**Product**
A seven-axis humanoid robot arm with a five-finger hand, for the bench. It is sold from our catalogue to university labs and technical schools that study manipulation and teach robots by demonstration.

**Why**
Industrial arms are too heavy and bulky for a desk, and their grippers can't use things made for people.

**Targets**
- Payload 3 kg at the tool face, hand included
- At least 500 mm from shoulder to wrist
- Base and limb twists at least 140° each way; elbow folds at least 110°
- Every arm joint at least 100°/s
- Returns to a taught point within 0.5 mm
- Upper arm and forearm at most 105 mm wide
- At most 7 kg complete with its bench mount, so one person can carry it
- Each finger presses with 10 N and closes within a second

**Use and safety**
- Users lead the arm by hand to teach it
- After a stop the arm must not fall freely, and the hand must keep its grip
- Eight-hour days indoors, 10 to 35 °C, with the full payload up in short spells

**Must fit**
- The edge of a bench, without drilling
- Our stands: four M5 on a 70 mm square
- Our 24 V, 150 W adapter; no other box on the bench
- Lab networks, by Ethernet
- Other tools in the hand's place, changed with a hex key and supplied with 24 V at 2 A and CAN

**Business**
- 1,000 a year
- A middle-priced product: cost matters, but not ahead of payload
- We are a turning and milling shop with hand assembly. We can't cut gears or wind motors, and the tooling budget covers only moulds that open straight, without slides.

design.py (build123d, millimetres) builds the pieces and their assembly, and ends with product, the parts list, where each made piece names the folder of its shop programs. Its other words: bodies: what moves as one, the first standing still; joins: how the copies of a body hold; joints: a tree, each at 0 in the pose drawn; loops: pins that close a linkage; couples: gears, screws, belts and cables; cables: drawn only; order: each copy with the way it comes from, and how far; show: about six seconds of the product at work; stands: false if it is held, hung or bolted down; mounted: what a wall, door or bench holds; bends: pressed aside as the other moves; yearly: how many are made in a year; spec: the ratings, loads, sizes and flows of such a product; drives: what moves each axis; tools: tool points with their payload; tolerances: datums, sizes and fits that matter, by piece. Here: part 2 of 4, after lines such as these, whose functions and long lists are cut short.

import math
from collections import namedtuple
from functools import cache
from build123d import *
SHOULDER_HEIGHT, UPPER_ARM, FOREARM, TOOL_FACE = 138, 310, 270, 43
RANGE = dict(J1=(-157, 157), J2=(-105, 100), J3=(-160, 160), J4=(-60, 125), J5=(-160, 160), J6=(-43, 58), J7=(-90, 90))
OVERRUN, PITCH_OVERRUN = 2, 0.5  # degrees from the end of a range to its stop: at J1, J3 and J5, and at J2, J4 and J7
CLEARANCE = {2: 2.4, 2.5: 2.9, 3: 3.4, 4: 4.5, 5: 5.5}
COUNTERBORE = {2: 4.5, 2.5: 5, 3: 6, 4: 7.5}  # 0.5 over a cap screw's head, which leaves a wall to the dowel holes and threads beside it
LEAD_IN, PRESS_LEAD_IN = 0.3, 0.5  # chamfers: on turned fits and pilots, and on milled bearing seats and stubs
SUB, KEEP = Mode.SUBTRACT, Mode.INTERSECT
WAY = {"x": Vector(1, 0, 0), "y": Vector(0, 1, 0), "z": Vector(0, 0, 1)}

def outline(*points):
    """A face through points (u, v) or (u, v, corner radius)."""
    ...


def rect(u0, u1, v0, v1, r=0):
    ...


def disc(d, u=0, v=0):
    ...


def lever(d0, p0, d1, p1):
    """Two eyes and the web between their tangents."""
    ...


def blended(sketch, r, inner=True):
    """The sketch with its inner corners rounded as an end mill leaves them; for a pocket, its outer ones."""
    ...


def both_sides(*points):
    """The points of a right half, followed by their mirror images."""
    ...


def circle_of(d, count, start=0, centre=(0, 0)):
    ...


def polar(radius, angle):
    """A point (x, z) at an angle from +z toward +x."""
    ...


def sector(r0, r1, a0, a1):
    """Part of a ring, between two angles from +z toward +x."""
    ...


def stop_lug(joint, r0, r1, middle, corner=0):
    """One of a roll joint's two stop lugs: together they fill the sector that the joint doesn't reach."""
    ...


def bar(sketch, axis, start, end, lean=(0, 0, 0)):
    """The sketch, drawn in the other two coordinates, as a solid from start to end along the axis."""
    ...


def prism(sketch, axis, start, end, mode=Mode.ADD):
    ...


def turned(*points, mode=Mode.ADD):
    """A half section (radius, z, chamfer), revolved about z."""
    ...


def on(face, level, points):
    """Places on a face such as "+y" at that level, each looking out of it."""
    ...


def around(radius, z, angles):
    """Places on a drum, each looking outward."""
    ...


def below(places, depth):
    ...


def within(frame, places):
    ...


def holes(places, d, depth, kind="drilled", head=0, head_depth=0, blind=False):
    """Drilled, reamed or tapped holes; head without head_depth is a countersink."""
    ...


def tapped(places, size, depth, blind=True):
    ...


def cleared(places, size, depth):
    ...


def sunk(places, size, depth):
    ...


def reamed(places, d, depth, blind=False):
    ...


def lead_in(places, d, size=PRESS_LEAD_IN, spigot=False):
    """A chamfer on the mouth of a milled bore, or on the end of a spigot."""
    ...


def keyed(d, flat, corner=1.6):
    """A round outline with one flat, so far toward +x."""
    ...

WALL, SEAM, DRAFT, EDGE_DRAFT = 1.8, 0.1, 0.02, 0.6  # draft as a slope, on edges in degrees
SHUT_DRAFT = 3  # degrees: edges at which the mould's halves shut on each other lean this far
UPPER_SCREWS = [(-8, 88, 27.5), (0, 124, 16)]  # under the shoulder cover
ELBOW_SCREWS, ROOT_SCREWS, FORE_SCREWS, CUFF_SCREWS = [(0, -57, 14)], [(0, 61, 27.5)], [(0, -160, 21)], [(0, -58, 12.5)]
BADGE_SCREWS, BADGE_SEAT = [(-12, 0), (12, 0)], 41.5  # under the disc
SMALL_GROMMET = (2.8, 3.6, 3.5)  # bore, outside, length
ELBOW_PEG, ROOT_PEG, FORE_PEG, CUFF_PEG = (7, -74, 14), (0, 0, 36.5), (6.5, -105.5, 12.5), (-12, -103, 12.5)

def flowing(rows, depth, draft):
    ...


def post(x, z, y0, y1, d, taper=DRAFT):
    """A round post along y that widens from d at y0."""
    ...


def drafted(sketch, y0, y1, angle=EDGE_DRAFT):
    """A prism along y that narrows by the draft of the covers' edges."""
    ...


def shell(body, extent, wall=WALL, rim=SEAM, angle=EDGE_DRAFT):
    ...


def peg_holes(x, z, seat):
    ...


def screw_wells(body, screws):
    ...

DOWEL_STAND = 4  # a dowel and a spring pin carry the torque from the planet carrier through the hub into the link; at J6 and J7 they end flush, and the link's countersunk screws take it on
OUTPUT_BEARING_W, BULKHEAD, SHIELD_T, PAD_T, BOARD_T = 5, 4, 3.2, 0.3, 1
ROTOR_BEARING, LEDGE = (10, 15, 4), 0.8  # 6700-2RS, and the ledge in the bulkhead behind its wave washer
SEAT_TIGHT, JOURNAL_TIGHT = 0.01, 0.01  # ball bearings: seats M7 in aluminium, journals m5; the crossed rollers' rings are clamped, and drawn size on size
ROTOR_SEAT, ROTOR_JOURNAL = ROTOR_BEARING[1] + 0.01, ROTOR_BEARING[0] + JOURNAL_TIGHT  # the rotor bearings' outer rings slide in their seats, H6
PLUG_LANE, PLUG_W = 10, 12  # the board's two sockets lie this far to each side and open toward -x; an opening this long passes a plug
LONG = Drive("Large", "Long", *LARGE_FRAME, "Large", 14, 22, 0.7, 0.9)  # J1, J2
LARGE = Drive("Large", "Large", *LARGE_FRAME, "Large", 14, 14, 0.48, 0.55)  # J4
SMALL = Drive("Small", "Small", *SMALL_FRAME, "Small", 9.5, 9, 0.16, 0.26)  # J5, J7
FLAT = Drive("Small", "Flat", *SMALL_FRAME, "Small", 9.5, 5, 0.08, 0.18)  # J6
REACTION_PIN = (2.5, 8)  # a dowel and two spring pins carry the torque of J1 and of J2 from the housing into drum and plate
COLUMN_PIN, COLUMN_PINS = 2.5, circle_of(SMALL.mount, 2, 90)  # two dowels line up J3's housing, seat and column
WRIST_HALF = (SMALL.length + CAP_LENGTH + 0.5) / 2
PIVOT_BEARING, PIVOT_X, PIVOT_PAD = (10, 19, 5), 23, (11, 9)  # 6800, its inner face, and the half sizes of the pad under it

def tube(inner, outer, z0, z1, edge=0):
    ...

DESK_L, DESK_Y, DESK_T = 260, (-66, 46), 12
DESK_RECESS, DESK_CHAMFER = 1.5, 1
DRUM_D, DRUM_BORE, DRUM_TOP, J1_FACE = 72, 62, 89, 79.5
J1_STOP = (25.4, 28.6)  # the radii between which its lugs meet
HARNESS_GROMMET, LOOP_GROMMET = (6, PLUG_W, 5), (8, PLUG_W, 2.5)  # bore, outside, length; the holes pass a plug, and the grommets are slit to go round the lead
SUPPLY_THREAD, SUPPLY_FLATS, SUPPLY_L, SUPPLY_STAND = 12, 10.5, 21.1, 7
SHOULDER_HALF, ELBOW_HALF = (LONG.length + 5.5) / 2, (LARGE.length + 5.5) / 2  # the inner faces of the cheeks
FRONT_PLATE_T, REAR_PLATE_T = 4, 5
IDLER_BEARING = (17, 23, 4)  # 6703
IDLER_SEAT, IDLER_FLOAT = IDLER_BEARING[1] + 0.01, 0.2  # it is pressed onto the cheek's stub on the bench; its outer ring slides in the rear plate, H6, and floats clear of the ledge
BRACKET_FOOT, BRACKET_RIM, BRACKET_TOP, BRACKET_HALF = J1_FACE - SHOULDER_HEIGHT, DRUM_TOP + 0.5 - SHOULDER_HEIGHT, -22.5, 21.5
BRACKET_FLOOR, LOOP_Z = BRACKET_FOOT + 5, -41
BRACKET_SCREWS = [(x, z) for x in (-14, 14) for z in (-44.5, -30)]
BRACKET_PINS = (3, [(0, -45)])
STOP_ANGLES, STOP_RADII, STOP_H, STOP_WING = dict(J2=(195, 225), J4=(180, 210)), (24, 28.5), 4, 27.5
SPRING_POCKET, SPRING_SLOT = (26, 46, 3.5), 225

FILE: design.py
INLINE, INLINE_X = (12.5, 4.6, 13), 13  # width, height and length of the in-line socket in which each ribbon ends, under the next drive's cap


def crosswise(half, turn=0):
    """A drive along y with its output face at y = half and its cable notch downward, or turned from there."""
    return Location(Plane((0, half, 0), x_dir=Vector(0, 0, 1).rotate(Axis.Y, turn), z_dir=(0, 1, 0)))


J2_SEAT, J4_SEAT, J7_SEAT = crosswise(SHOULDER_HALF), crosswise(ELBOW_HALF, 45), crosswise(WRIST_HALF)


def make_shoulder_bracket():
    near, far = SHOULDER_HALF - LONG.length, SHOULDER_HALF - LONG.stand
    with BuildPart() as part:
        prism(disc(DRUM_D) & rect(-40, 40, near, far), "z", BRACKET_RIM, BRACKET_TOP)
        prism(blended(disc(LONG.hub + 4) + stop_lug("J1", 10, J1_STOP[1], 90), 3.2), "z", BRACKET_FOOT, BRACKET_RIM)
        for side in (1, -1):
            prism(outline((side * BRACKET_HALF, -20), (side * BRACKET_HALF, -40, 14), (side * 40, -45), (side * 40, -20)), "y", -40, 40, SUB)
        prism(disc(LONG.od + 0.1), "y", -40, 40, SUB)
        prism(disc(38.5), "z", BRACKET_FLOOR, 0, SUB)
        prism(rect(-3.5, 3.5, near - 1, 0), "z", -38, 0, SUB)
        cleared(LONG.output_holes(BRACKET_FLOOR), 4, 5)
        reamed(LONG.dowel_holes(BRACKET_FOOT, "-z"), 4, 5)
        tapped(on("+y", far, BRACKET_SCREWS) + on("-y", near, BRACKET_SCREWS), 3, 7)
        reamed(on("+y", far, BRACKET_PINS[1]) + on("-y", near, BRACKET_PINS[1]), BRACKET_PINS[0], 6.7, blind=True)
        holes(on("-x", -DRUM_D / 2, [(0, LOOP_Z)]), LOOP_GROMMET[1], 18, head=LOOP_GROMMET[1] + 1)
    return part.part


def front_plate(joint, d, seat, tongue, screws, size, pins):
    """A ring that holds a large drive by its output end, clamps the output bearing and carries the stop lug."""
    y0, y1 = seat.position.Y - d.stand, seat.position.Y - d.stand + FRONT_PLATE_T
    with BuildPart() as part:
        prism(blended(disc(d.plate) + tongue, 1.6) - disc(d.lip), "y", y0, y1)
        prism(sector(*STOP_RADII, *STOP_ANGLES[joint]), "y", y1, y1 + STOP_H)
        sunk(within(seat, d.mount_holes(-0.5)), 2.5, FRONT_PLATE_T)
        if d is LONG:
            reamed(within(seat, d.reaction_holes(-0.5)), REACTION_PIN[0], FRONT_PLATE_T)
        sunk(on("+y", y1, screws), size, FRONT_PLATE_T)
        reamed(on("+y", y1, pins[1]), pins[0], FRONT_PLATE_T)
    return part.part


def rear_plate(d, seat, tongue, screws, size, pins):
    """Closes a large drive, on which a pilot centres it; it has the idler bearing's seat, and round that the pocket for the harness."""
    y0, y1, (inner, outer, depth) = seat.position.Y - d.length - REAR_PLATE_T, seat.position.Y - d.length, SPRING_POCKET
    turn = Rot(0, 0, -WAY["z"].get_angle(seat.x_axis.direction))
    with BuildPart() as part:
        prism(blended(disc(d.plate) + tongue, 1.6) - disc(IDLER_BEARING[1] - 2), "y", y0, y1)
        prism(turn * sector(d.rear_seat / 2 - 1.5, d.rear_seat / 2 - 0.02, -168, 168), "y", y1, y1 + 1)
        prism(disc(IDLER_SEAT), "y", y0, y0 + IDLER_BEARING[2] + IDLER_FLOAT, SUB)
        prism(disc(outer) - disc(inner), "y", y0, y0 + depth, SUB)
        prism(turn * Rot(0, 0, -SPRING_SLOT) * rect(-PLUG_W / 2 - 1, PLUG_W / 2 + 1, inner / 2 + 0.1, inner / 2 + 3.5, 1.6), "y", y0, y1, SUB)
        lead_in(on("-y", y0, [(0, 0)]), IDLER_SEAT)
        lead_in(on("+y", y1 + 1, [(0, 0)]), d.rear_seat - 0.04, LEAD_IN, spigot=True)
        sunk(within(seat, d.rear_holes(REAR_PLATE_T)), 2.5, REAR_PLATE_T)
        sunk(on("-y", y0, screws), size, REAR_PLATE_T)
        reamed(on("-y", y0, pins[1]), pins[0], REAR_PLATE_T)
    return part.part


def make_shoulder_front_plate():
    return front_plate("J2", LONG, J2_SEAT, rect(-BRACKET_HALF, BRACKET_HALF, BRACKET_RIM, 0, 1), BRACKET_SCREWS, 3, BRACKET_PINS)


def make_shoulder_rear_plate():
    return rear_plate(LONG, J2_SEAT, rect(-BRACKET_HALF, BRACKET_HALF, BRACKET_RIM, 0, 1), BRACKET_SCREWS, 3, BRACKET_PINS)


# ================================================================ upper arm, inside
UPPER_CHEEK_T, ELBOW_CHEEK_T, CHEEK_D, CHEEK_SLOT = 5, 4, 46, 29
UPPER_CHEEK_EDGE, UPPER_CHEEK_SCREWS = [(-13, 8), (22, 5), (22, 60, 4), (-7, 60, 4), (-7, 40)], [(-0.5, 53.5), (15.5, 53.5), (11, 43)]
ELBOW_CHEEK_EDGE, ELBOW_CHEEK_SCREWS = [(-17, 10), (17, 10), (14, 44, 4), (5, 54, 3), (-5, 54, 3), (-14, 44, 4)], [(-8, 39), (8, 39), (0, 48)]
UPPER_CHEEK_PINS, ELBOW_CHEEK_PINS = (4, [(7.5, 56), (18, 42)]), (3, [(-7.2, 46.3), (7.2, 46.3)])  # they carry the torque from the driven cheek into the seat
J3_FACE, J5_FACE, SEAT_T, SEAT_LEG, SEAT_HALF = 104, 87, 5, (23.5, 27.5), 16
J3_SEAT, J5_SEAT = Pos(0, 0, J3_FACE) * Rot(0, 0, 180), Pos(0, 0, J5_FACE) * Rot(0, 0, 30)
COUPLING_T, STUB_D, TUBE_D, NECK_D, CROSS_PIN = 8, 13, 20, 17, 4
TUBE_SPAN, TUBE_NECK = (J3_FACE + COUPLING_T, 246), 224
TUBE_PINS = (TUBE_SPAN[0] + 8, 238)
TUBE_BEARING = (17, 26, 5)  # 6803
COLUMN_FOOT, COLUMN_FLANGE, COLUMN_TOP = J3_FACE - SMALL.stand + SEAT_T, 10, TUBE_NECK + TUBE_BEARING[2]
J3_STOP, J5_STOP = (14.7, 17.6), (17.4, 20.3)  # the radii between which the lugs meet
J3_LUG, J5_LUG = (2.5, COUPLING_T), (2.5, 6.5)  # foot and top of the turning lugs, from the drives' faces


def cheek(joint, half, thickness, edge, screws, d, seat, pins=None):
    """One side of a fork. The driven side has pins and the stop's wing; the idler side has a stub, and a groove between two slots in which the harness climbs over the rear plate's rim."""
    idler, (low, high), (lug_start, lug_end) = not pins, RANGE[joint], STOP_ANGLES[joint]
    y0, y1 = (-half - thickness, -half) if idler else (half, half + thickness)
    face, outer = ("-y", y0) if idler else ("+y", y1)
    with BuildPart() as part:
        prism(disc(CHEEK_D) + outline(*edge), "y", y0, y1)
        if idler:
            prism(disc(IDLER_BEARING[0] + 1.6), "y", y1, y1 + 0.5)
            prism(disc(IDLER_BEARING[0] + JOURNAL_TIGHT), "y", y1, y1 + 0.5 + IDLER_BEARING[2])
            lead_in(on("+y", y1 + 0.5 + IDLER_BEARING[2], [(0, 0)]), IDLER_BEARING[0] + JOURNAL_TIGHT, spigot=True)
            prism(disc(13), "y", y1 + 1, 0, SUB)
            prism(rect(-2, 2, CHEEK_D / 2 - PLUG_W, CHEEK_SLOT + PLUG_W, 1.9), "y", y0, y1 - 0.8, SUB)
            for start in (CHEEK_D / 2 - PLUG_W, CHEEK_SLOT):
                prism(rect(-2, 2, start, start + PLUG_W, 1.9), "y", y0, y1, SUB)
        else:
            prism(sector(10, STOP_WING, lug_end - 360 - low + PITCH_OVERRUN, lug_start - high - PITCH_OVERRUN), "y", y0, y1)
            sunk(within(seat, d.output_holes(thickness)), 4, thickness)
            reamed(within(seat, d.dowel_holes(thickness)), 4, thickness)
            reamed(on(face, outer, pins[1]), pins[0], thickness)
        sunk(on(face, outer, screws), 4, thickness)
        if d is LONG:
            tapped(on(face, outer, BADGE_SCREWS), 2.5, thickness, blind=False)
        else:
            holes(on(face, outer, [ROOT_PEG[:2]]), SMALL_GROMMET[1], thickness + idler)
    return part.part


def make_upper_drive_cheek():
    return cheek("J2", SHOULDER_HALF, UPPER_CHEEK_T, UPPER_CHEEK_EDGE, UPPER_CHEEK_SCREWS, LONG, J2_SEAT, UPPER_CHEEK_PINS)


def make_upper_idler_cheek():
    return cheek("J2", SHOULDER_HALF, UPPER_CHEEK_T, UPPER_CHEEK_EDGE, UPPER_CHEEK_SCREWS, LONG, J2_SEAT)


def roll_seat(seat, half, foot_top, side_view, cheek_screws, pins, cover_screws):
    """A bridge between two cheeks; a roll drive hangs from its top."""
    under, (inner, outer) = seat.position.Z - SMALL.stand, SEAT_LEG
    leg = outline(*side_view, (-SEAT_HALF, under), (SEAT_HALF, under))
    with BuildPart() as part:
        prism(outline(*both_sides((SEAT_HALF, -outer), (inner, -20), (inner, 20), (SEAT_HALF, outer))) - disc(SMALL.lip), "z", under, under + SEAT_T)
        for side, sign in (("+y", 1), ("-y", -1)):
            prism(leg, "y", *sorted((sign * inner, sign * outer)))
            prism(leg & rect(-40, 40, 0, foot_top), "y", *sorted((sign * outer, sign * half)))
            tapped(on(side, sign * half, cheek_screws), 4, half - inner, blind=False)
            tapped(on(side, sign * outer, [p[:2] for p in cover_screws]), 2.5, outer - inner, blind=False)
        reamed(on("+y", half, pins[1]), pins[0], half - inner)
        if seat is J5_SEAT:
            prism(stop_lug("J5", *J5_STOP, 0, 0.5), "z", under + SEAT_T, J5_FACE + J5_LUG[1] - 0.5)
        else:
            reamed(on("+z", under + SEAT_T, COLUMN_PINS), COLUMN_PIN, SEAT_T)
        (cleared if seat is J3_SEAT else sunk)(within(seat, SMALL.mount_holes(SEAT_T - SMALL.stand)), 2.5, SEAT_T)
    return part.part


def make_j3_seat():
    return roll_seat(J3_SEAT, SHOULDER_HALF, 60, [(SEAT_HALF, 86, 8), (22, 70, 8), (22, 38), (5, 38), (5, 47, 3.2), (-7, 47), (-7, 70, 8), (-SEAT_HALF, 84, 8)], UPPER_CHEEK_SCREWS, UPPER_CHEEK_PINS, UPPER_SCREWS[:1])


def make_coupling():
    r, collar, stub = SMALL.hub / 2 + 1.5, J3_STOP[1] + 0.2, STUB_D / 2 - 0.02
    with BuildPart() as part:
        turned((0, 0), (r - 0.5, 0, LEAD_IN), (r - 0.5, J3_LUG[0]), (collar, J3_LUG[0]), (collar, COUPLING_T), (stub, COUPLING_T), (stub, COUPLING_T + 15, 0.5), (0, COUPLING_T + 15))
        prism(disc(3 * collar) - blended(disc(2 * r) + stop_lug("J3", 8, J3_STOP[1], 270, 0.9), 1.3), "z", *J3_LUG, SUB)
        reamed(SMALL.dowel_holes(0, "-z"), 3, DOWEL_STAND + 0.7, blind=True)
        holes(SMALL.output_holes(COUPLING_T), CLEARANCE[3], COUPLING_T, head=COUNTERBORE[3], head_depth=3.2)
        reamed(on("+y", STUB_D / 2, [(0, TUBE_PINS[0] - J3_FACE)]), CROSS_PIN, STUB_D)
    return part.part


def make_roll_tube():
    (z0, z1), r = TUBE_SPAN, TUBE_D / 2
    with BuildPart() as part:
        turned((STUB_D / 2, z0, LEAD_IN), (r, z0, LEAD_IN), (r, TUBE_NECK, LEAD_IN), (NECK_D / 2 - 0.01, TUBE_NECK), (NECK_D / 2 - 0.01, z1, LEAD_IN), (6, z1), (6, z0 + 18), (STUB_D / 2, z0 + 18))
        reamed(on("+y", r, [(0, TUBE_PINS[0])]), CROSS_PIN, TUBE_D)
        reamed(on("+y", NECK_D / 2, [(0, TUBE_PINS[1])]), CROSS_PIN, NECK_D)
    return part.part


def make_column():
    """Stands round the roll tube and holds its bearing just under the ring seam. J3's stop is in its foot."""
    z0, z1, (x, z, band), seat = COLUMN_FOOT, COLUMN_TOP, UPPER_SCREWS[1], (TUBE_BEARING[1] - SEAT_TIGHT) / 2
    bore, room = J3_STOP[0] - 0.4, J3_FACE + J3_LUG[1] + 0.4
    with BuildPart() as part:
        turned((bore, z0), (SMALL.plate / 2, z0, LEAD_IN), (SMALL.plate / 2, z0 + COLUMN_FLANGE, LEAD_IN), (17.5, z0 + COLUMN_FLANGE), (17.5, z + 6, 0.5), (14.5, z + 9), (14.5, z1, LEAD_IN), (seat, z1, LEAD_IN),
               (seat, TUBE_NECK), (12, TUBE_NECK), (12, room + 0.5), (bore, room + 0.5))
        prism(blended(disc(2 * J3_STOP[1] + 0.8) - stop_lug("J3", J3_STOP[0], 25, 90, 0.9), 1.3, False), "z", z0, room, SUB)
        for side in (1, -1):
            prism(rect(-9, 9, z - 5, z + 10), "y", *sorted((side * band, side * 19)), SUB)
        cleared(SMALL.mount_holes(z0 + COLUMN_FLANGE), 2.5, COLUMN_FLANGE)
        reamed(on("-z", z0, COLUMN_PINS), COLUMN_PIN, 6.7, blind=True)
        tapped(on("+y", band, [(x, z)]) + on("-y", -band, [(x, z)]), 2.5, 4.2, blind=False)
    return part.part


# ================================================================ elbow, origin on J4, inside
CARRIER_HALF, CARRIER_FOOT, CARRIER_NECK = 11, COLUMN_TOP + 1 - UPPER_ARM, ELBOW_SCREWS[0][2]
CARRIER_SCREWS, CARRIER_PINS = [(0, -38.5)], (4, [(-7.5, -38.5), (7.5, -38.5)])  # the dowels carry J4's torque
CARRIER_TONGUE = both_sides((CARRIER_HALF, -44, 4), (CARRIER_HALF, -35, 8), (8, -22))


def make_elbow_carrier():
    near, far = ELBOW_HALF - LARGE.length, ELBOW_HALF - LARGE.stand
    with BuildPart() as part:
        prism(outline((-CARRIER_NECK, CARRIER_FOOT), (CARRIER_NECK, CARRIER_FOOT), (CARRIER_NECK, -50, 6.5), (far, -44), (far, -25), (near, -25), (near, -44), (-CARRIER_NECK, -50, 6.5)), "x", -CARRIER_HALF, CARRIER_HALF)
        prism(disc(LARGE.od + 0.1), "y", -40, 40, SUB)
        prism(rect(-9, 9, -48, -35, 4.2), "x", -20, 20, SUB)
        reamed(on("-z", CARRIER_FOOT, [(0, 0)]), NECK_D, TUBE_SPAN[1] + 1.5 - UPPER_ARM - CARRIER_FOOT, blind=True)
        reamed(on("+y", CARRIER_NECK, [(0, TUBE_PINS[1] - UPPER_ARM)]), CROSS_PIN, 2 * CARRIER_NECK)
        tapped(on("+y", far, CARRIER_SCREWS) + on("-y", near, CARRIER_SCREWS), 4, 8)
        reamed(on("+y", far, CARRIER_PINS[1]) + on("-y", near, CARRIER_PINS[1]), CARRIER_PINS[0], 6.7, blind=True)
        peg_holes(*ELBOW_PEG)
        tapped(on("+y", CARRIER_NECK, [ELBOW_SCREWS[0][:2]]) + on("-y", -CARRIER_NECK, [ELBOW_SCREWS[0][:2]]), 2.5, 6)
    return part.part


def make_elbow_front_plate():
    return front_plate("J4", LARGE, J4_SEAT, outline(*CARRIER_TONGUE), CARRIER_SCREWS, 4, CARRIER_PINS)


def make_elbow_rear_plate():
    return rear_plate(LARGE, J4_SEAT, outline(*CARRIER_TONGUE), CARRIER_SCREWS, 4, CARRIER_PINS)


def make_elbow_drive_cheek():
    return cheek("J4", ELBOW_HALF, ELBOW_CHEEK_T, ELBOW_CHEEK_EDGE, ELBOW_CHEEK_SCREWS, LARGE, crosswise(ELBOW_HALF), ELBOW_CHEEK_PINS)


def make_elbow_idler_cheek():
    return cheek("J4", ELBOW_HALF, ELBOW_CHEEK_T, ELBOW_CHEEK_EDGE, ELBOW_CHEEK_SCREWS, LARGE, crosswise(ELBOW_HALF))


def make_j5_seat():
    return roll_seat(J5_SEAT, ELBOW_HALF, 53, both_sides((SEAT_HALF, 74, 8), (13, 62, 8), (13, 33), (3.2, 33), (3.2, 42, 3.1)), ELBOW_CHEEK_SCREWS, ELBOW_CHEEK_PINS, ROOT_SCREWS)


# ================================================================ forearm and wrist, origin where J6 crosses J7
J6_FACE, J6_AT, J6_PLATE_T = 14, (5, -132), (2.5, 2)
J6_SEAT = Location(Plane((J6_FACE, *J6_AT), x_dir=(0, 1, 0), z_dir=(1, 0, 0)))
SPINE_X = (J6_FACE - FLAT.length, J6_FACE - FLAT.stand)
FORE_FOOT, FORE_DECK, FORE_RAIL = J5_FACE - FOREARM, -168, (14, FORE_SCREWS[0][2], -155.5)
FOOT_PLATE_SCREWS, BEAM_PLATE_SCREWS = [(-17, -163), (17, -163)], [(-6, -102), (6, -102)]
CRANK_STOPS = [BEAM_PLATE_SCREWS[1], (-5.7, -160.6)]  # two cap heads on the front plate stop the crank 1 degree past each end of J6's range, well short of its dead centres
BEAM_HALF, BEAM_SPAN, BEAM_HEAD = CUFF_SCREWS[0][2], (-108.5, -40), -76
LUG_X, LUG_D, LUG_SCREWS, LUG_PINS = (PIVOT_X, 26, 30), 25, [(-7.5, -64), (-7.5, -52)], [(-7.5, -71), (-7.5, -45)]  # the dowels carry J5's torque and line up the two bearings
LUG_PIN, PIVOT_WASHER = 3, (3.2, 12, 0.8)
CRANK_R, CRANK_T, ROD_L, ROD_X, ROD_EYE, EYE_D = 27, 4, 123, (18.5, 22.5), (27, -19), 10
ROD_BUSH, ROD_SHIM = (5, 7, 3), 0.5  # each eye has a steel-backed bush on a hardened pin, and a screw's head keeps it there
SPOOL_D = 41  # J5's flat cable winds on the forearm's foot
TOOL_PLATE_T, TOOL_PLATE_D, TOOL_EAR, TOOL_SCREWS = 3, 29, 12, [(-8, 37), (8, 37)]
TOOL_FLANK = [(TOOL_PLATE_D / 2 - 0.02, 0), (TOOL_EAR, TOOL_FACE)]
FLANGE_D, FLANGE_BORE, FLANGE_BOTTOM, FLANGE_FLOOR = 43, 38, 32, 33.5
TOOL_SOCKET_D, TOOL_PLUG_D, TOOL_NOSE_D, TOOL_FLAT = 10, 8, 7, 1  # they mate as the hand slides in; both shanks and the nose have a flat toward the palm
LEAD_GROOVE = 145  # at this angle the tool lead lies in the flange's underside, where the wrist's lugs can't nip it
FLANGE_NOTCH = (12, 5)  # width and depth, in the rim at the back
# Two dowels in the collar enter that notch with 0.1 of play. In any other position they land on the rim, before the plug reaches its socket
COLLAR_PIN, COLLAR_PIN_END = (3, 6), -20.6
COLLAR_PINS = [(side * (FLANGE_NOTCH[0] - COLLAR_PIN[0] - 0.1) / 2, TOOL_FACE - FLANGE_NOTCH[1] + COLLAR_PIN[0] / 2 + 0.2) for side in (1, -1)]
COLLAR_SCREWS = around(FLANGE_D / 2, 38.5, (45, 135, 225, 315))


def make_forearm_foot():
    inner, outer, top = FORE_RAIL
    with BuildPart() as part:
        prism(rect(SPINE_X[0], SPINE_X[1] + 3, -outer, outer, 2), "z", FORE_DECK - 3, FORE_DECK)
        prism(disc(SPOOL_D), "z", FORE_FOOT + J5_LUG[1], FORE_DECK - 3)
        prism(blended(disc(SMALL.hub + 3) + stop_lug("J5", 8, J5_STOP[1], 180), 3.2), "z", FORE_FOOT + J5_LUG[0], FORE_FOOT + J5_LUG[1])
        prism(disc(SMALL.hub + 3), "z", FORE_FOOT, FORE_FOOT + J5_LUG[0])
        for side in (1, -1):
            prism(rect(*SPINE_X, *sorted((side * inner, side * outer)), 2), "z", FORE_DECK, top)
        holes(SMALL.output_holes(FORE_DECK), CLEARANCE[3], FORE_DECK - FORE_FOOT, head=COUNTERBORE[3], head_depth=FORE_DECK - FORE_FOOT - 4.8)
        reamed(SMALL.dowel_holes(FORE_FOOT, "-z"), 3, DOWEL_STAND + 0.7, blind=True)
        tapped(on("+x", SPINE_X[1], FOOT_PLATE_SCREWS) + on("-x", SPINE_X[0], FOOT_PLATE_SCREWS), 3, 7)
        tapped(on("+y", outer, [FORE_SCREWS[0][:2]]) + on("-y", -outer, [FORE_SCREWS[0][:2]]), 2.5, outer - inner, blind=False)
    return part.part


def spine_plate(rear):
    """Front and back of the forearm frame: they join foot and beam, and hold the J6 drive between them."""
    face, x = ("-x", SPINE_X[0] - J6_PLATE_T[1]) if rear else ("+x", SPINE_X[1] + J6_PLATE_T[0])
    t, outer = J6_PLATE_T[rear], FORE_RAIL[1]
    web = outline(*both_sides((outer, FORE_DECK + 0.3, 4), (outer, -156, 6), (BEAM_HALF, -146, 6), (BEAM_HALF, -97.5, 3)))
    with BuildPart() as part:
        prism(disc(FLAT.plate, *J6_AT) + web, "x", *sorted((x, SPINE_X[not rear])))
        if rear:
            prism(rect(J6_AT[0] + 19.8, 40, -150, -110), "x", x, x + t, SUB)
            sunk(within(J6_SEAT, FLAT.rear_holes(t)), 2, t)
        else:
            prism(disc(FLAT.lip, *J6_AT), "x", x - t, x, SUB)
            sunk(within(J6_SEAT, FLAT.mount_holes(-0.5)), 2.5, t)
            cleared(on(face, x, CRANK_STOPS), 3, t)
        sunk(on(face, x, FOOT_PLATE_SCREWS + BEAM_PLATE_SCREWS[:1 + rear]), 3, t)
    return part.part


def make_spine_front_plate():
    return spine_plate(False)


def make_spine_rear_plate():
    return spine_plate(True)


def lug_holes(x, points=LUG_SCREWS):
    return on("+x", x, points) + within(Rot(0, 0, 180), on("+x", x, points))


def make_forearm_beam():
    (z0, z1), (back, front) = BEAM_SPAN, SPINE_X
    with BuildPart() as part:
        prism(outline((back, z0), (front, z0), (front, BEAM_HEAD, 3.2), (LUG_X[0], BEAM_HEAD), (LUG_X[0], z1), (-LUG_X[0], z1), (-LUG_X[0], -90, 3.2), (back, -97)), "y", -BEAM_HALF, BEAM_HALF)
        prism(rect(-18, 6, -96, -76, 4.2), "y", -BEAM_HALF, BEAM_HALF, SUB)
        prism(rect(ROD_X[0] - 1.5, LUG_X[0] + 1, BEAM_HEAD - 1, z1 + 1), "y", -3.5, BEAM_HALF, SUB)
        prism(rect(-12, 12, -51, z1 + 8, 4.2), "y", -BEAM_HALF, BEAM_HALF, SUB)
        tapped(on("+x", front, BEAM_PLATE_SCREWS) + on("-x", back, BEAM_PLATE_SCREWS), 3, 7)
        tapped(lug_holes(LUG_X[0]), 3, 6.5)
        reamed(lug_holes(LUG_X[0], LUG_PINS), LUG_PIN, 5.7, blind=True)
        peg_holes(*FORE_PEG)
        peg_holes(*CUFF_PEG)
        tapped(on("+y", BEAM_HALF, [CUFF_SCREWS[0][:2]]) + on("-y", -BEAM_HALF, [CUFF_SCREWS[0][:2]]), 2.5, 6)
    return part.part


def make_wrist_lug():
    inner, step, outer = LUG_X
    with BuildPart() as part:
        prism(disc(LUG_D) + outline(*both_sides((11.2, BEAM_HEAD + 1, 3), (11.2, -46, 6), (7, -36, 14), (7, -22, 14), (LUG_D / 2 - 0.4, -3))), "x", inner, outer)
        prism(rect(-20, 20, BEAM_HEAD, -30), "x", step, outer, SUB)
        prism(disc(LUG_D + 10) - disc(LUG_D - 5) - rect(-20, 20, -20, 0), "x", outer - 1.5, outer, SUB)
        prism(disc(PIVOT_BEARING[1] - SEAT_TIGHT), "x", inner, inner + PIVOT_BEARING[2], SUB)
        prism(disc(PIVOT_BEARING[1] - 2), "x", inner, outer - 1, SUB)
        prism(rect(2.5, 20, -36.3, -26, 3.2), "x", inner, inner + 0.8, SUB)  # the screw in the rod's eye passes here
        lead_in(on("-x", inner, [(0, 0)]), PIVOT_BEARING[1] - SEAT_TIGHT)
        holes(on("+x", outer, [(0, 0)]), 6.2, 1)
        sunk(on("+x", step, LUG_SCREWS), 3, step - inner)
        reamed(on("+x", step, LUG_PINS), LUG_PIN, step - inner)
    return part.part


def make_crank():
    with BuildPart() as part:
        prism(lever(SMALL.hub + 3, (0, 0), EYE_D, (CRANK_R, 0)), "z", 0, CRANK_T)
        sunk(SMALL.output_holes(CRANK_T), 3, CRANK_T)
        reamed(on("+z", CRANK_T, [(CRANK_R, 0)]), ROD_BUSH[0], CRANK_T)
    return part.part


def make_push_rod():
    t, half, knee, crook = ROD_X[1] - ROD_X[0], 3.6, ROD_L - 20, 3.4
    with BuildPart() as part:
        prism(disc(EYE_D) + disc(EYE_D, ROD_L) + outline((0, -half), (knee, -half - crook, 30), (ROD_L, -half), (ROD_L, half), (knee, half - crook, 30), (0, half)), "z", 0, t)
        reamed(on("+z", t, [(0, 0), (ROD_L, 0)]), ROD_BUSH[1], t)
        holes(on("+z", t, [(ROD_L - 8.5, -1.4)]), 1.5, t)
    return part.part

def make_wrist_ring():
    """Clamps J7's output bearing. The ear for the push rod and a lug opposite it are J7's stops: the edges of the drive plate land flat on them."""
    y0, y1, (y, z), face = WRIST_HALF - SMALL.stand, WRIST_HALF - 0.5, ROD_EYE, ROD_X[0] - ROD_SHIM
    heel, toe = (Vector(*p).rotate(Axis.Z, -RANGE["J7"][1] - PITCH_OVERRUN) for p in TOOL_FLANK)
    stop = lambda side, foot: outline(*((side * x, heel.Y + (toe.Y - heel.Y) * (x - heel.X) / (toe.X - heel.X), 0.5) for x in (9, face)), (side * face, foot, 1), (side * 9, foot, 1))
    with BuildPart() as part:
        prism(disc(SMALL.plate) + outline((0, z - 4.5), (face, z - 4.5, 1), (face, 0), (-face, 0), (-face, z, 1), (0, z)) - disc(SMALL.lip) - rect(face, 30, -30, z + 5.8, 1.6), "y", y0, y1)
        prism(stop(1, z - 4.5), "y", y1, y + 4.5)
        prism(stop(-1, z), "y", y1, WRIST_HALF + TOOL_PLATE_T)
        sunk(within(J7_SEAT, SMALL.mount_holes(-0.5)), 2.5, y1 - y0)
        reamed(on("+x", face, [ROD_EYE]), ROD_BUSH[0], 7, blind=True)
    return part.part


def tool_edge():
    return disc(TOOL_PLATE_D) + outline(*both_sides(TOOL_FLANK[0], (*TOOL_FLANK[1], 3)))


def make_tool_drive_plate():
    with BuildPart() as part:
        prism(tool_edge(), "y", WRIST_HALF, WRIST_HALF + TOOL_PLATE_T)
        sunk(within(J7_SEAT, SMALL.output_holes(TOOL_PLATE_T)) + on("+y", WRIST_HALF + TOOL_PLATE_T, TOOL_SCREWS), 3, TOOL_PLATE_T)
    return part.part


def make_tool_idler_plate():
    with BuildPart() as part:
        prism(tool_edge(), "y", -WRIST_HALF - TOOL_PLATE_T, -WRIST_HALF)
        prism(disc(ROTOR_BEARING[0] + 1.6), "y", -WRIST_HALF, 0.5 - WRIST_HALF)
        prism(disc(ROTOR_JOURNAL), "y", -WRIST_HALF, 0.5 + ROTOR_BEARING[2] - WRIST_HALF)
        lead_in(on("+y", 0.5 + ROTOR_BEARING[2] - WRIST_HALF, [(0, 0)]), ROTOR_JOURNAL, spigot=True)
        sunk(on("-y", -WRIST_HALF - TOOL_PLATE_T, TOOL_SCREWS), 3, TOOL_PLATE_T)
    return part.part


def make_tool_flange():
    with BuildPart() as part:
        prism(blended(disc(FLANGE_D) + rect(-TOOL_EAR, TOOL_EAR, -WRIST_HALF, WRIST_HALF, 0.5), 3.2), "z", FLANGE_BOTTOM, TOOL_FACE)
        prism(disc(FLANGE_BORE), "z", FLANGE_FLOOR, TOOL_FACE, SUB)
        prism(keyed(TOOL_SOCKET_D, TOOL_SOCKET_D / 2 - TOOL_FLAT), "z", FLANGE_BOTTOM, TOOL_FACE, SUB)
        prism(rect(-FLANGE_D, 0, -FLANGE_NOTCH[0] / 2, FLANGE_NOTCH[0] / 2), "z", TOOL_FACE - FLANGE_NOTCH[1], TOOL_FACE, SUB)
        prism(Rot(0, 0, LEAD_GROOVE) * rect(FLANGE_BORE / 2 - PLUG_W, FLANGE_D, -2, 2, 1.9), "z", FLANGE_BOTTOM, FLANGE_FLOOR + 0.5, SUB)
        lead_in(on("+z", TOOL_FACE, [(0, 0)]), FLANGE_BORE)
        tapped(on("+y", WRIST_HALF, TOOL_SCREWS) + on("-y", -WRIST_HALF, TOOL_SCREWS), 3, 8.5, blind=False)
        sunk(COLLAR_SCREWS, 2.5, 2.7)
    return part.part


# ================================================================ hand, in the wrist's frame: the palm looks along +x, the thumb is on +y
COLLAR_TOP = 48
PALM_PLATE, PALM_FOOT_T = (-9.5, -6.5), 3.5
PALM_FOOT_SCREWS = [(-1, -12), (12, -6), (12, 6)]
PALM_STEP, PALM_BELT, SWING_BLOCK = 62, (106, 4.2), (84, 6)  # the grip bends the frame, so above the step it is thicker round the window, and more so under the thumb: each one's top and thickness
# Each finger: knuckle y and z, splay, bend in the pose, and its last segment.
FINGERS = {"Index": (31, 135, -3, 0, "Short"), "Middle": (12, 142, 0, 0, "Long"), "Ring": (-8.5, 138, 2, 84, "Long"), "Little": (-28, 130, 5, 84, "Short")}
FINGER_BEND, THUMB_BEND, THUMB_SWING = 85, 55, 90
SEGMENT_L, FINGER_W, FINGER_R, THUMB_W, THUMB_R = 31.5, 13.6, 6.5, 19, 8
TIPS = {"Long": (13.2, 41), "Short": (13.2, 35), "Thumb": (16, 30)}  # diameter, length from the joint
PAD_START, KNUCKLE_W, LINK_T, LINK_SLOT = 10, 9, 2.5, 3
KNUCKLE_PIN, JOINT_PIN = 3, 2
LINK_ANCHOR, LINK_PIN = (4.8, -40), (4.4, 50)  # radius and angle from the finger's line, on the knuckle and on the last segment
MOTOR_HEAD, MOTOR_L, MOTOR_D, MOTOR_SCREWS, MOTOR_THREAD = 22, 40, 10, (-14.5, -19.5), 2.5
WHEEL_R, WHEEL_Y, WHEEL_SPAN, WORM_D = 5.7, (-2.2, 3.7), (78, 192), 6  # the worm wheel is a sector under the link's slot, on a hub in each cheek of the motor's head
WHEEL_HUB = 4.5
FINGER_TORQUE = (0.6, 1)  # rated at 0.4 A, and at the limit of 0.66 A: 11 to 15 N at the pads of a half-closed hand
SWING_AT, THUMB_AT, THUMB_LEAN, THUMB_ROLL = (4, 22, 70), (45, -2.5, 28), 35, 9.5  # the knuckle, from the swing axis
THUMB_TOE_T, THUMB_ARM_T = 3, 6  # the thumb bracket's arm is thin only at its toe, which lies in the boot's neck
SWING_HEADS = PALM_PLATE[0] + 1  # the swing motor's screws lie in a recess of the frame
THUMB_POSE = dict(swing=-12, bend=52)
BOOT_R, BOOT_RIB, BOOT_NECK, BOOT_AT, BOOT_WALL, BOOT_BACK = 19.5, 1.6, 11, 30, 1.2, (20.5, 19.5)
BOOT_TOP = BOOT_AT - THUMB_R - 0.5
# Sections of the palm and of the back: z, +y edge, -y edge, depth from the parting, radius at +y, radius at -y.
PALM_PARTING = -4
PALM_ROWS = [(47, 21.5, -21.5, 25.5, 20.5, 20.5), (60, 33, -27.5, 25, 20, 21), (73, 38.5, -31, 23, 17, 17), (86, 40, -33, 20.5, 14, 13), (99, 40, -34.5, 19, 11, 11), (112, 40, -36, 17.5, 9, 9), (125, 40, -37, 15.5, 8, 8)]
BACK_DEPTH = [(17.5, 16), (16, 14), (14.5, 12), (14, 11), (13.5, 10.5), (12, 9), (9.6, 7)]
PALM_SPAN, BACK_TOP, HAND_WALL, SKIN_T = (COLLAR_TOP, 122), 124, 1.6, 1.2
PALM_CREASE = [(2, 49), (3.5, 78), (1.5, 90)]  # from the wrist up, beside the ball of the thumb
PALM_SCREWS = [(8, 58), (21, 112), (-17, 112)]  # they hold the hard shell under the skin, from behind the frame
BACK_SCREWS = [(y, z, PALM_PARTING - PALM_PLATE[0]) for y, z in ((-10, 55.5), (2, 114))]
HAND_BOARD, HAND_BOARD_SCREWS, HAND_BOARD_X = (-22, 26, 70, 108), [(-18.5, 73.5), (22.5, 73.5), (1.5, 104.5)], -11.5
HAND_WINDOW = (-16, 18, 76, 100)  # the board's chips stand in it, and the leads pass through it
# The seven leads come through a slot in the board and plug into flat sockets on its back, under the hand's cover: the fingers' above the slot, the others below. Each socket's y, and its plug's distance from the slot's middle
HAND_SLOT_Z, HAND_SLOT = 87.5, (-13, 15, 4)
FINGER_SOCKETS, THUMB_SOCKET, BUS_SOCKET, SWING_SOCKET, PLUG_REACH = (16, 6, -4, -14), 11.5, 1, -9.5, 4
PALM_FRAME, BACK_FRAME = Pos(PALM_PARTING, 0, 0) * Rot(0, 0, -90), Pos(PALM_PARTING, 0, 0) * Rot(0, 0, 90)
KNUCKLES = {name: Pos(0, y, z) * Rot(splay, 0, 0) for name, (y, z, splay, *_) in FINGERS.items()}
SWING_SEAT = Pos(*SWING_AT) * Rot(-90, 0, 0)
THUMB_SEAT = Pos(*THUMB_AT) * Rot(0, THUMB_LEAN, 0) * Rot(THUMB_ROLL, 0, 0) * Rot(0, 0, 180)
BOOT_SEAT = THUMB_SEAT * Pos(0, 0, -BOOT_AT)
SWUNG = Pos(*SWING_AT) * Rot(0, 0, THUMB_POSE["swing"])
LINK_L = math.dist(polar(*LINK_ANCHOR), (polar(*LINK_PIN)[0], polar(*LINK_PIN)[1] + SEGMENT_L))


def crossing(a, ra, b, rb, side):
    """Where two circles in a plane meet."""
    d = math.dist(a, b)
    along = (ra * ra - rb * rb + d * d) / (2 * d)
    off, u = side * math.sqrt(ra * ra - along * along), ((b[0] - a[0]) / d, (b[1] - a[1]) / d)
    return a[0] + u[0] * along - u[1] * off, a[1] + u[1] * along + u[0] * off


def curl(bend):
    """For a bend at the knuckle: the bend of the second joint, and the link's lean."""
    anchor, joint = polar(*LINK_ANCHOR), polar(SEGMENT_L, bend)
    pin = crossing(anchor, LINK_L, joint, LINK_PIN[0], -1)
    lean = lambda a, b: math.degrees(math.atan2(b[0] - a[0], b[1] - a[1]))
    return (lean(joint, pin) - bend - LINK_PIN[1] + 180) % 360 - 180, lean(anchor, pin)


def motor_holes(x):
    return on("-x" if x < 0 else "+x", x, [(0, z) for z in MOTOR_SCREWS])


THUMB_ARM, THUMB_SCREWS = Rot(0, THUMB_LEAN, 0), within(THUMB_SEAT, motor_holes(FINGER_R + THUMB_ARM_T))


def make_hand_collar():
    r, spigot, way = FLANGE_D / 2, FLANGE_BORE / 2 - 0.03, TOOL_PLUG_D / 2 - TOOL_FLAT - 0.5
    with BuildPart() as part:
        turned((15, FLANGE_FLOOR + 0.3), (spigot, FLANGE_FLOOR + 0.3, 0.5), (spigot, TOOL_FACE), (r, TOOL_FACE, LEAD_IN), (r, COLLAR_TOP, LEAD_IN), (way, COLLAR_TOP), (way, TOOL_FACE), (15, TOOL_FACE))
        prism(keyed(TOOL_PLUG_D, TOOL_PLUG_D / 2 - TOOL_FLAT), "z", TOOL_FACE, COLLAR_TOP, SUB)
        reamed(on("-x", -spigot, COLLAR_PINS), COLLAR_PIN[0], 5.5)
        tapped(below(COLLAR_SCREWS, r - spigot), 2.5, 4.2, blind=False)
        tapped(on("+z", COLLAR_TOP, PALM_FOOT_SCREWS), 3, COLLAR_TOP - TOOL_FACE, blind=False)
    return part.part


def make_palm_frame():
    back, front = PALM_PLATE
    top = [(y + dy, z - 8 - 0.1 * dy * splay / 5, 2) for y, z, splay, *_ in FINGERS.values() for dy in (4, -4)]
    plate = outline((-16, 57, 8.5), (-16, COLLAR_TOP), (16, COLLAR_TOP), (16, 57, 8.5), (29, 72, 8), (34, 112, 8), *top, (-31, 110, 8), (-24, 72, 8))
    swing_head, seat, board_holes = SWING_AT[1] - MOTOR_HEAD, SWING_AT[0] - FINGER_R, on("-x", HAND_BOARD_X + BOARD_T, HAND_BOARD_SCREWS)
    with BuildPart() as part:
        prism(plate, "x", back, front)
        prism(plate & rect(-50, 50, PALM_STEP, PALM_BELT[0]), "x", front, back + PALM_BELT[1])
        prism(plate & rect(swing_head, 50, PALM_STEP, SWING_BLOCK[0]), "x", front, back + SWING_BLOCK[1])
        prism(outline((back, -16), (5, -16, 3), (16, -8, 3), (16, 8, 3), (5, 16, 3), (back, 16)), "z", COLLAR_TOP, COLLAR_TOP + PALM_FOOT_T)
        prism(rect(swing_head, SWING_AT[1] - 8, SWING_AT[2] - KNUCKLE_W / 2, SWING_AT[2] + KNUCKLE_W / 2, 1), "x", front, seat)
        for p in HAND_BOARD_SCREWS:
            prism(disc(5, *p), "x", HAND_BOARD_X + BOARD_T, back)
        prism(rect(*HAND_WINDOW, 4.2), "x", back, seat, SUB)
        holes(on("-z", COLLAR_TOP, [(0, 0)]), 8, PALM_FOOT_T)
        sunk(on("+z", COLLAR_TOP + PALM_FOOT_T, PALM_FOOT_SCREWS), 3, PALM_FOOT_T)
        for knuckle in KNUCKLES.values():
            sunk(within(knuckle, motor_holes(back)), 2, front - back)
        prism(rect(SWING_AT[1] + MOTOR_SCREWS[1] - 3.2, SWING_AT[1] + MOTOR_SCREWS[0] + 3.2, SWING_AT[2] - 3.2, SWING_AT[2] + 3.2, 3.1), "x", back, SWING_HEADS, SUB)
        sunk(within(SWING_SEAT, motor_holes(SWING_HEADS - SWING_AT[0])), 2, seat - SWING_HEADS)
        holes(on("-x", back, PALM_SCREWS), 3.2, front - back)
        tapped(board_holes[::2], 2, back + PALM_BELT[1] - HAND_BOARD_X - BOARD_T, blind=False)
        tapped(board_holes[1:2], 2, 4)
        tapped(on("-x", back, [p[:2] for p in BACK_SCREWS]), 2.5, front - back, blind=False)
    return part.part


def make_hand_board():
    with BuildPart() as part:
        prism(rect(*HAND_BOARD, 2) - rect(*HAND_SLOT[:2], HAND_SLOT_Z - HAND_SLOT[2] / 2, HAND_SLOT_Z + HAND_SLOT[2] / 2, 1.5), "z", 0, BOARD_T)
        holes(on("+z", BOARD_T, HAND_BOARD_SCREWS), 2.2, BOARD_T)
    return part.part


@cache
def palm_body(depth, draft=DRAFT):
    return flowing([(z, -low, -high, deep, r_low, r_high) for z, high, low, deep, r_high, r_low in PALM_ROWS], depth, draft)


@cache
def back_body(depth, draft=DRAFT):
    return flowing([(z, high, low, deep, r, r) for (z, high, low, *_), (deep, r) in zip(PALM_ROWS, BACK_DEPTH)], depth, draft)


def thumb_opening():
    """In the palm's frame: room for the swinging bracket."""
    return drafted(rect(-50, 9 - SWING_AT[1], SWING_AT[2] - 7.5, SWING_AT[2] + 17, 3), 3.5, 30, -SHUT_DRAFT)


def under_skin(depth, draft=DRAFT):
    return palm_body(SKIN_T + depth, draft)


@cache
def make_palm_shell():
    """The hard palm that the fingers press against, and over which the skin is moulded. Three bosses stand on the frame, between the motors."""
    seat = PALM_PLATE[1] - PALM_PARTING
    with BuildPart() as part:
        shell(under_skin, rect(-60, 60, *PALM_SPAN), HAND_WALL)
        add(thumb_opening(), mode=SUB)
        for y, z in PALM_SCREWS:
            add(post(-y, z, seat, 50, 5.4, DRAFT / 2) & under_skin(HAND_WALL / 2))
            add(post(-y, z, seat - 1, 30, 2.35, -DRAFT / 2) & under_skin(HAND_WALL + 0.2), mode=SUB)
    return part.part


@cache
def make_palm_skin():
    grip = [(38, min(7 + k, 14), 53.5 + 4 * k, 3) for k in range(14)] + [(12, -2, 92 + 4 * k, 12) for k in range(5)]
    with BuildPart() as part:
        shell(palm_body, rect(-60, 60, *PALM_SPAN), SKIN_T)
        for x0, x1, z, rise in grip:  # grip grooves
            add(bar(outline((x0, z), (x1, z + rise), (x1, z + rise + 1.3), (x0, z + 1.3)), "y", 9, 40) - palm_body(0.5), mode=SUB)
        add(bar(outline(*PALM_CREASE, *((x + 1, z) for x, z in PALM_CREASE[::-1])), "y", 9, 40) - palm_body(0.5), mode=SUB)
        add(thumb_opening(), mode=SUB)
    return part.part


@cache
def make_hand_back():
    with BuildPart() as part:
        shell(back_body, rect(-60, 60, COLLAR_TOP, BACK_TOP), HAND_WALL)
        screw_wells(back_body, BACK_SCREWS)
    return part.part


@cache
def boot_body(depth):
    """The ball of the thumb, about its centre: ribbed outside, smooth inside, with a neck along z."""
    r, neck, top = BOOT_R - depth, BOOT_NECK - depth, BOOT_TOP - depth
    rib = lambda k: BOOT_RIB * (1 + math.cos(k * math.pi / 2)) / 2 * (depth == 0 and 4 < k < 26)
    waves = [Vector(r + rib(k), 0, 0).rotate(Axis.Y, 90 - k * 5) for k in range(27)]
    rest = [waves[-1], (neck, 0, top), (0, 0, top), waves[0]]
    return Solid.revolve(Face(Wire([Edge.make_spline(waves), *Wire.make_polygon(rest, close=False).edges()])), 360, Axis.Z)


def boot_trim():
    """What the palm takes from the boot as it swings."""
    back = (BOOT_SEAT.inverse() * SWUNG.inverse())
    return back * bar(disc(2 * BOOT_BACK[1], *SWING_AT[:2]) + rect(-30, BOOT_BACK[0], -30, 70), "z", 30, 130)


def boot_neck():
    return bar(rect(-FINGER_R - 0.05, FINGER_R + 0.05, -KNUCKLE_W / 2 - 0.05, KNUCKLE_W / 2 + 0.05), "z", 10, 30)


@cache
def make_thumb_boot():
    with BuildPart() as part:
        add(boot_body(0))
        add([boot_body(BOOT_WALL), boot_neck(), boot_trim()], mode=SUB)
    return part.part


def make_thumb_bracket():
    """Swings about the origin and holds the thumb's motor by its inner face; its arm lies along z. It bears the grip of all four fingers."""
    at = lambda x, z: (THUMB_AT[0] + polar(z, THUMB_LEAN)[0] + polar(x, THUMB_LEAN - 90)[0], THUMB_AT[2] + polar(z, THUMB_LEAN)[1] + polar(x, THUMB_LEAN - 90)[1])
    fork, gap, heel, toe = FINGER_W / 2, KNUCKLE_W / 2 + 0.2, at(FINGER_R, -MOTOR_L - 4), MOTOR_SCREWS[0] + 2.8
    knee, upright = at(FINGER_R + THUMB_ARM_T, sum(MOTOR_SCREWS) / 2), Rot(0, 0, THUMB_LEAN)
    pivot, toe_screw, arm_screw = within(THUMB_ARM.inverse(), on("+z", fork, [(0, 0)]) + THUMB_SCREWS)
    with BuildPart() as part:
        prism(upright * outline((-5, -fork), (heel[0] - (heel[1] + fork) * math.tan(math.radians(THUMB_LEAN)), -fork, 2), at(FINGER_R, toe), at(FINGER_R + THUMB_TOE_T, toe), (*knee, 4), (knee[0] - (knee[1] - fork) * math.tan(math.radians(THUMB_LEAN)), fork, 3.2), (-5, fork)), "y", -4, 4)
        prism(upright * rect(-9, 8.5, -gap, gap, 1.6), "y", -4, 4, SUB)
        reamed([pivot], KNUCKLE_PIN, 2 * fork)
        holes([toe_screw], CLEARANCE[2], THUMB_ARM_T, head=COUNTERBORE[2], head_depth=THUMB_ARM_T - THUMB_TOE_T)
        sunk([arm_screw], 2, THUMB_ARM_T)
    return part.part


def first_segment(width, r, bends):
    """A tube with a fork at each end: the knuckle lies in one, the last segment in the other, and the link runs through it."""
    gap = KNUCKLE_W / 2 + 0.2
    with BuildPart() as part:
        prism(lever(2 * r, (0, 0), 2 * r - 1, (0, SEGMENT_L)), "y", -width / 2, width / 2)
        fillet(part.edges().filter_by(lambda e: abs(abs(e.center().Y) - width / 2) < 1e-6), 1.5 if width < THUMB_W else 4)
        prism(rect(-gap, gap, -20, FINGER_R + 0.7), "x", -10, 10, SUB)
        prism(rect(-gap, gap, SEGMENT_L - PAD_START - 0.5, 60), "x", -10, 10, SUB)
        holes(on("-z", -r, [(0, 0)]), 9 if r == FINGER_R else 11, SEGMENT_L + 2 * r)
        reamed(on("+y", width / 2, [(0, 0)]), KNUCKLE_PIN, width)
        reamed(on("+y", width / 2, [(0, SEGMENT_L)]), JOINT_PIN, width)
        holes(on("+y", width / 2, [polar(LINK_ANCHOR[0], LINK_ANCHOR[1] - bend) for bend in bends]), JOINT_PIN + 0.1, width / 2)  # for the link's pin
    return part.part


def make_finger_segment():
    return first_segment(FINGER_W, FINGER_R, sorted({f[3] for f in FINGERS.values()}))


def make_thumb_segment():
    return first_segment(THUMB_W, THUMB_R, [THUMB_POSE["bend"]])


def capsule(kind, start):
    d, length = TIPS[kind]
    revolve(Plane.XZ * outline((0, start), (d / 2, start), (d / 2, length, d / 2), (0, length)), Axis.Z)


def last_segment(kind):
    """Origin on the second joint. Its front half is cut away for the pad."""
    with BuildPart() as part:
        capsule(kind, -6)
        prism(outline((-12, 60), (-12, PAD_START - 2), (-6, PAD_START - 2), (-6, -6, 6), (6, -6, 6), (6, PAD_START, 2), (0, PAD_START, 1.6), (0, 60)), "y", -10, 10, KEEP)
        for side in (1, -1):
            prism(rect(-15, 15, -10, PAD_START - 1), "y", *sorted((side * KNUCKLE_W / 2, side * 10)), SUB)
        prism(rect(-LINK_SLOT / 2, LINK_SLOT / 2, -10, 7), "x", -10, 10, SUB)
        holes(on("+y", KNUCKLE_W / 2, [(0, 0)]), JOINT_PIN + 0.03, KNUCKLE_W, "reamed")
        reamed(on("+y", KNUCKLE_W / 2, [polar(*LINK_PIN)]), JOINT_PIN, KNUCKLE_W)
    return part.part


def make_long_tip():
    return last_segment("Long")


def make_short_tip():
    return last_segment("Short")


def make_thumb_tip():
    return last_segment("Thumb")


def pad(kind):
    with BuildPart() as part:
        capsule(kind, PAD_START)
        prism(outline((0, 60), (0, PAD_START + 0.1, 1.8), (12, PAD_START + 0.4), (12, 60)), "y", -10, 10, KEEP)
    return part.part


def make_long_pad():
    return pad("Long")


def make_short_pad():
    return pad("Short")


def make_thumb_pad():
    return pad("Thumb")


def make_finger_link():
    with BuildPart() as part:
        prism(disc(4) + disc(4, LINK_L) + rect(0, LINK_L, -1.2, 1.2), "z", -LINK_T / 2, LINK_T / 2)
        holes(on("+z", LINK_T / 2, [(0, 0), (LINK_L, 0)]), JOINT_PIN + 0.1, LINK_T)
    return part.part


# ================================================================ other bought units
def make_finger_motor():
    """A coreless motor and planetary stages of 25 to 1 lie in line. A bevel pair of 2 to 1 turns the worm, which lies across the head and drives the wheel at 22 to 1, module 0.5.
    The worm's lead angle is 4.8 degrees, so it locks. The origin is on the output axis, y. Teeth aren't drawn"""
    half, worm = KNUCKLE_W / 2, -WHEEL_R - 0.05 - WORM_D / 2
    with BuildPart() as part:
        prism(outline((-FINGER_R, -MOTOR_HEAD), (FINGER_R, -MOTOR_HEAD), (FINGER_R, FINGER_R, FINGER_R), (-FINGER_R, FINGER_R, FINGER_R)), "y", -half, half)
        prism(disc(MOTOR_D), "z", -MOTOR_L, -MOTOR_HEAD)
        prism(rect(-8, 8, -2.5, 8), "y", -LINK_SLOT / 2, LINK_SLOT / 2, SUB)
        prism(sector(1, WHEEL_R + 0.15, WHEEL_SPAN[0] - 3, WHEEL_SPAN[1] + THUMB_SWING + 3), "y", WHEEL_Y[0] - 0.1, WHEEL_Y[1] + 0.1, SUB)
        prism(disc(WORM_D + 1.2, 0, worm), "x", -4, 4, SUB)
        prism(disc(WORM_D, 0, worm), "x", -4, 4)
        prism(disc(WHEEL_HUB + 0.04), "y", -half, half, SUB)
        prism(disc(JOINT_PIN, *polar(*LINK_ANCHOR)), "y", -half, half, SUB)
        holes(motor_holes(FINGER_R) + motor_holes(-FINGER_R), 2, MOTOR_THREAD)
    return part.part


def make_worm_wheel():
    """Its hubs stand out of the motor's head and fill the fork, so the fork's far cheek backs it while the pin is pressed in."""
    with BuildPart() as part:
        prism(sector(KNUCKLE_PIN / 2 + 0.1, WHEEL_R, *WHEEL_SPAN), "y", *WHEEL_Y)
        for side in (1, -1):
            prism(disc(WHEEL_HUB) - disc(KNUCKLE_PIN), "y", *sorted((side * LINK_SLOT / 2, side * (KNUCKLE_W / 2 + 0.15))))
    return part.part


def make_clamp_jaw():
    """The fixed jaw of a screw clamp, with the top of its bar. The origin is on the desk plate's rear edge, which lies on the desk's edge."""
    # The rest of the bar and the sliding jaw with its screw lie under the desk and are left off
    half = 5.5
    with BuildPart() as part:
        prism(outline((-53, 1), (17, 1), (17, 28, 11), (-4, 28, 22), (-53, 4)), "x", -half, half)
        fillet(part.edges().filter_by(lambda e: abs(abs(e.center().X) - half) < 1e-6 and e.center().Z > 5), 2)
        for side in (1, -1):
            prism(outline((-40, 5.5, 0.8), (12.5, 5.5, 2), (12.5, 23.5, 6.5), (-3, 23.5, 17)), "x", *sorted((side * 3.5, side * 6)), SUB)
        prism(rect(-12.5, 12.5, -56, -34, 3), "z", -DESK_RECESS, 3.5)
        prism(rect(-2.5, 2.5, 1, 16, 1), "z", -DESK_T, 1)
    return part.part


def make_rod_pin(length):
    """A hardened dowel, m6, with a thread in its outer end, which is at z = 0."""
    r = (ROD_BUSH[0] + JOURNAL_TIGHT) / 2
    with BuildPart() as part:
        turned((1.5, 0), (r, 0, 0.2), (r, -length, LEAD_IN), (0, -length), (0, -5), (1.5, -5))
    return part.part


def make_supply_socket():
    """z = 0 is its mouth."""
    r, cups = SUPPLY_THREAD / 2, 2.5 - SUPPLY_L
    with BuildPart() as part:
        turned((4.5, 0), (r, 0, LEAD_IN), (r, -16), (4.5, -16), (4.5, cups), (0, cups), (0, -9.5), (5, -9.5), (5, -7.5), (4.5, -7.5))
        prism(rect(-SUPPLY_FLATS / 2, SUPPLY_FLATS / 2, -10, 10), "z", -SUPPLY_L, 0, KEEP)
        for centre in circle_of(3.6, 4, 45):
            prism(disc(1.3, *centre), "z", -SUPPLY_L, cups)
    return part.part


def make_socket_ring():
    """The round front nut, slotted for a pin spanner."""
    with BuildPart() as part:
        add(tube(SUPPLY_THREAD, 16, 0, 3.5, 0.8))
        for angle in (-20, 70):
            prism(Rot(0, 0, angle) * rect(-9, 9, -0.7, 0.7), "z", 2.3, 3.5, SUB)
    return part.part


def make_supply_plug():
    """The socket's mouth lies at z = 1.5."""
    with BuildPart() as part:
        turned((0, 1.7), (4, 1.7), (4, -7.8), (4.4, -7.8), (4.85, -6.4), (4.85, -6.05), (4.45, -6.05), (4.45, 1.7), (7.3, 1.7, 0.5), (7.3, 6), (6.8, 6), (6.8, 7), (7.5, 7), (7.5, 21), (6.5, 21), (6.5, 22), (7.3, 22), (7.3, 33, 0.8), (5.5, 33), (3.6, 52), (0, 52))
        with Locations((0, 0, 14)), PolarLocations(7.5, 12):
            Box(1, 1.2, 12, mode=SUB)
        with Locations((0, 0, -3.5)), PolarLocations(4.4, 6):  # the latch fingers
            Box(2, 1.2, 9, mode=SUB)
    return part.part


def make_tool_socket():
    """With two contacts for 24 V at 2 A and two for CAN, and on its side a header for the lead from J7; z = 0 lies on the flange's floor."""
    header = Rot(0, 0, LEAD_GROOVE)
    with BuildPart() as part:
        turned((0, 0), (6.5, 0), (6.5, 6.5, LEAD_IN), (0, 6.5))
        prism(keyed(TOOL_SOCKET_D - 0.06, TOOL_SOCKET_D / 2 - TOOL_FLAT - 0.03), "z", FLANGE_BOTTOM - FLANGE_FLOOR, 0)
        prism(header * rect(4, 7.5, -4.5, 4.5), "z", 2, 6)
        prism(header * rect(5, 8, -3.7, 3.7), "z", 2.6, 5.4, SUB)
        prism(keyed(TOOL_NOSE_D + 0.2, TOOL_NOSE_D / 2 - TOOL_FLAT + 0.1), "z", 1.5, 6.5, SUB)
        chamfer(part.faces().sort_by(Axis.Z)[-1].inner_wires()[0].edges(), PRESS_LEAD_IN)
    return part.part


def make_tool_plug():
    """z = 0 lies under the collar's top."""
    with BuildPart() as part:
        prism(disc(11), "z", -2, 0)
        prism(keyed(TOOL_PLUG_D - 0.06, TOOL_PLUG_D / 2 - TOOL_FLAT - 0.03), "z", 0, COLLAR_TOP - TOOL_FACE)
        prism(keyed(TOOL_NOSE_D, TOOL_NOSE_D / 2 - TOOL_FLAT), "z", -7.3, -2)
        chamfer(part.faces().sort_by(Axis.Z)[0].edges() + part.faces().sort_by(Axis.Z)[-1].edges(), LEAD_IN)
    return part.part


def inline_section(play):
    """Across the in-line plug, with the rib that keys it. It passes the slots of the idler cheeks."""
    half, middle = INLINE[0] / 2 - 0.8 + play, -INLINE[1] / 2
    return rect(-half, half, middle - 1.3 - play, middle + 1.5 + play) + rect(2 - play, 3.2 + play, middle - 1.8 - play, middle)


def make_inline_socket():
    """Its adhesive back lies on z = 0, and its mouth looks along -y."""
    width, height, length = INLINE
    with BuildPart() as part:
        prism(rect(-width / 2, width / 2, -height, 0, 0.4), "y", -length / 2, length / 2)
        prism(inline_section(0.05), "y", -length / 2, 0, SUB)
    return part.part


def make_inline_plug():
    with BuildPart() as part:
        prism(inline_section(0), "y", -INLINE[2] / 2 - 4, 0)
    return part.part


def nut(thread, flats, height):
    with BuildPart() as part:
        prism(outline(*circle_of(flats / math.cos(math.pi / 6), 6, 30)) - disc(thread), "z", 0, height)
    return part.part


def make_antenna_jack():
    """SMA bulkhead jack, 1/4-36; z = 0 lies on the panel's inside."""
    with BuildPart() as part:
        add(Pos(0, 0, -2) * nut(1, 8, 2))
        turned((0, 10), (3.175, 10), (3.175, 0), (2, 0), (2, -6), (0, -6))
    return part.part
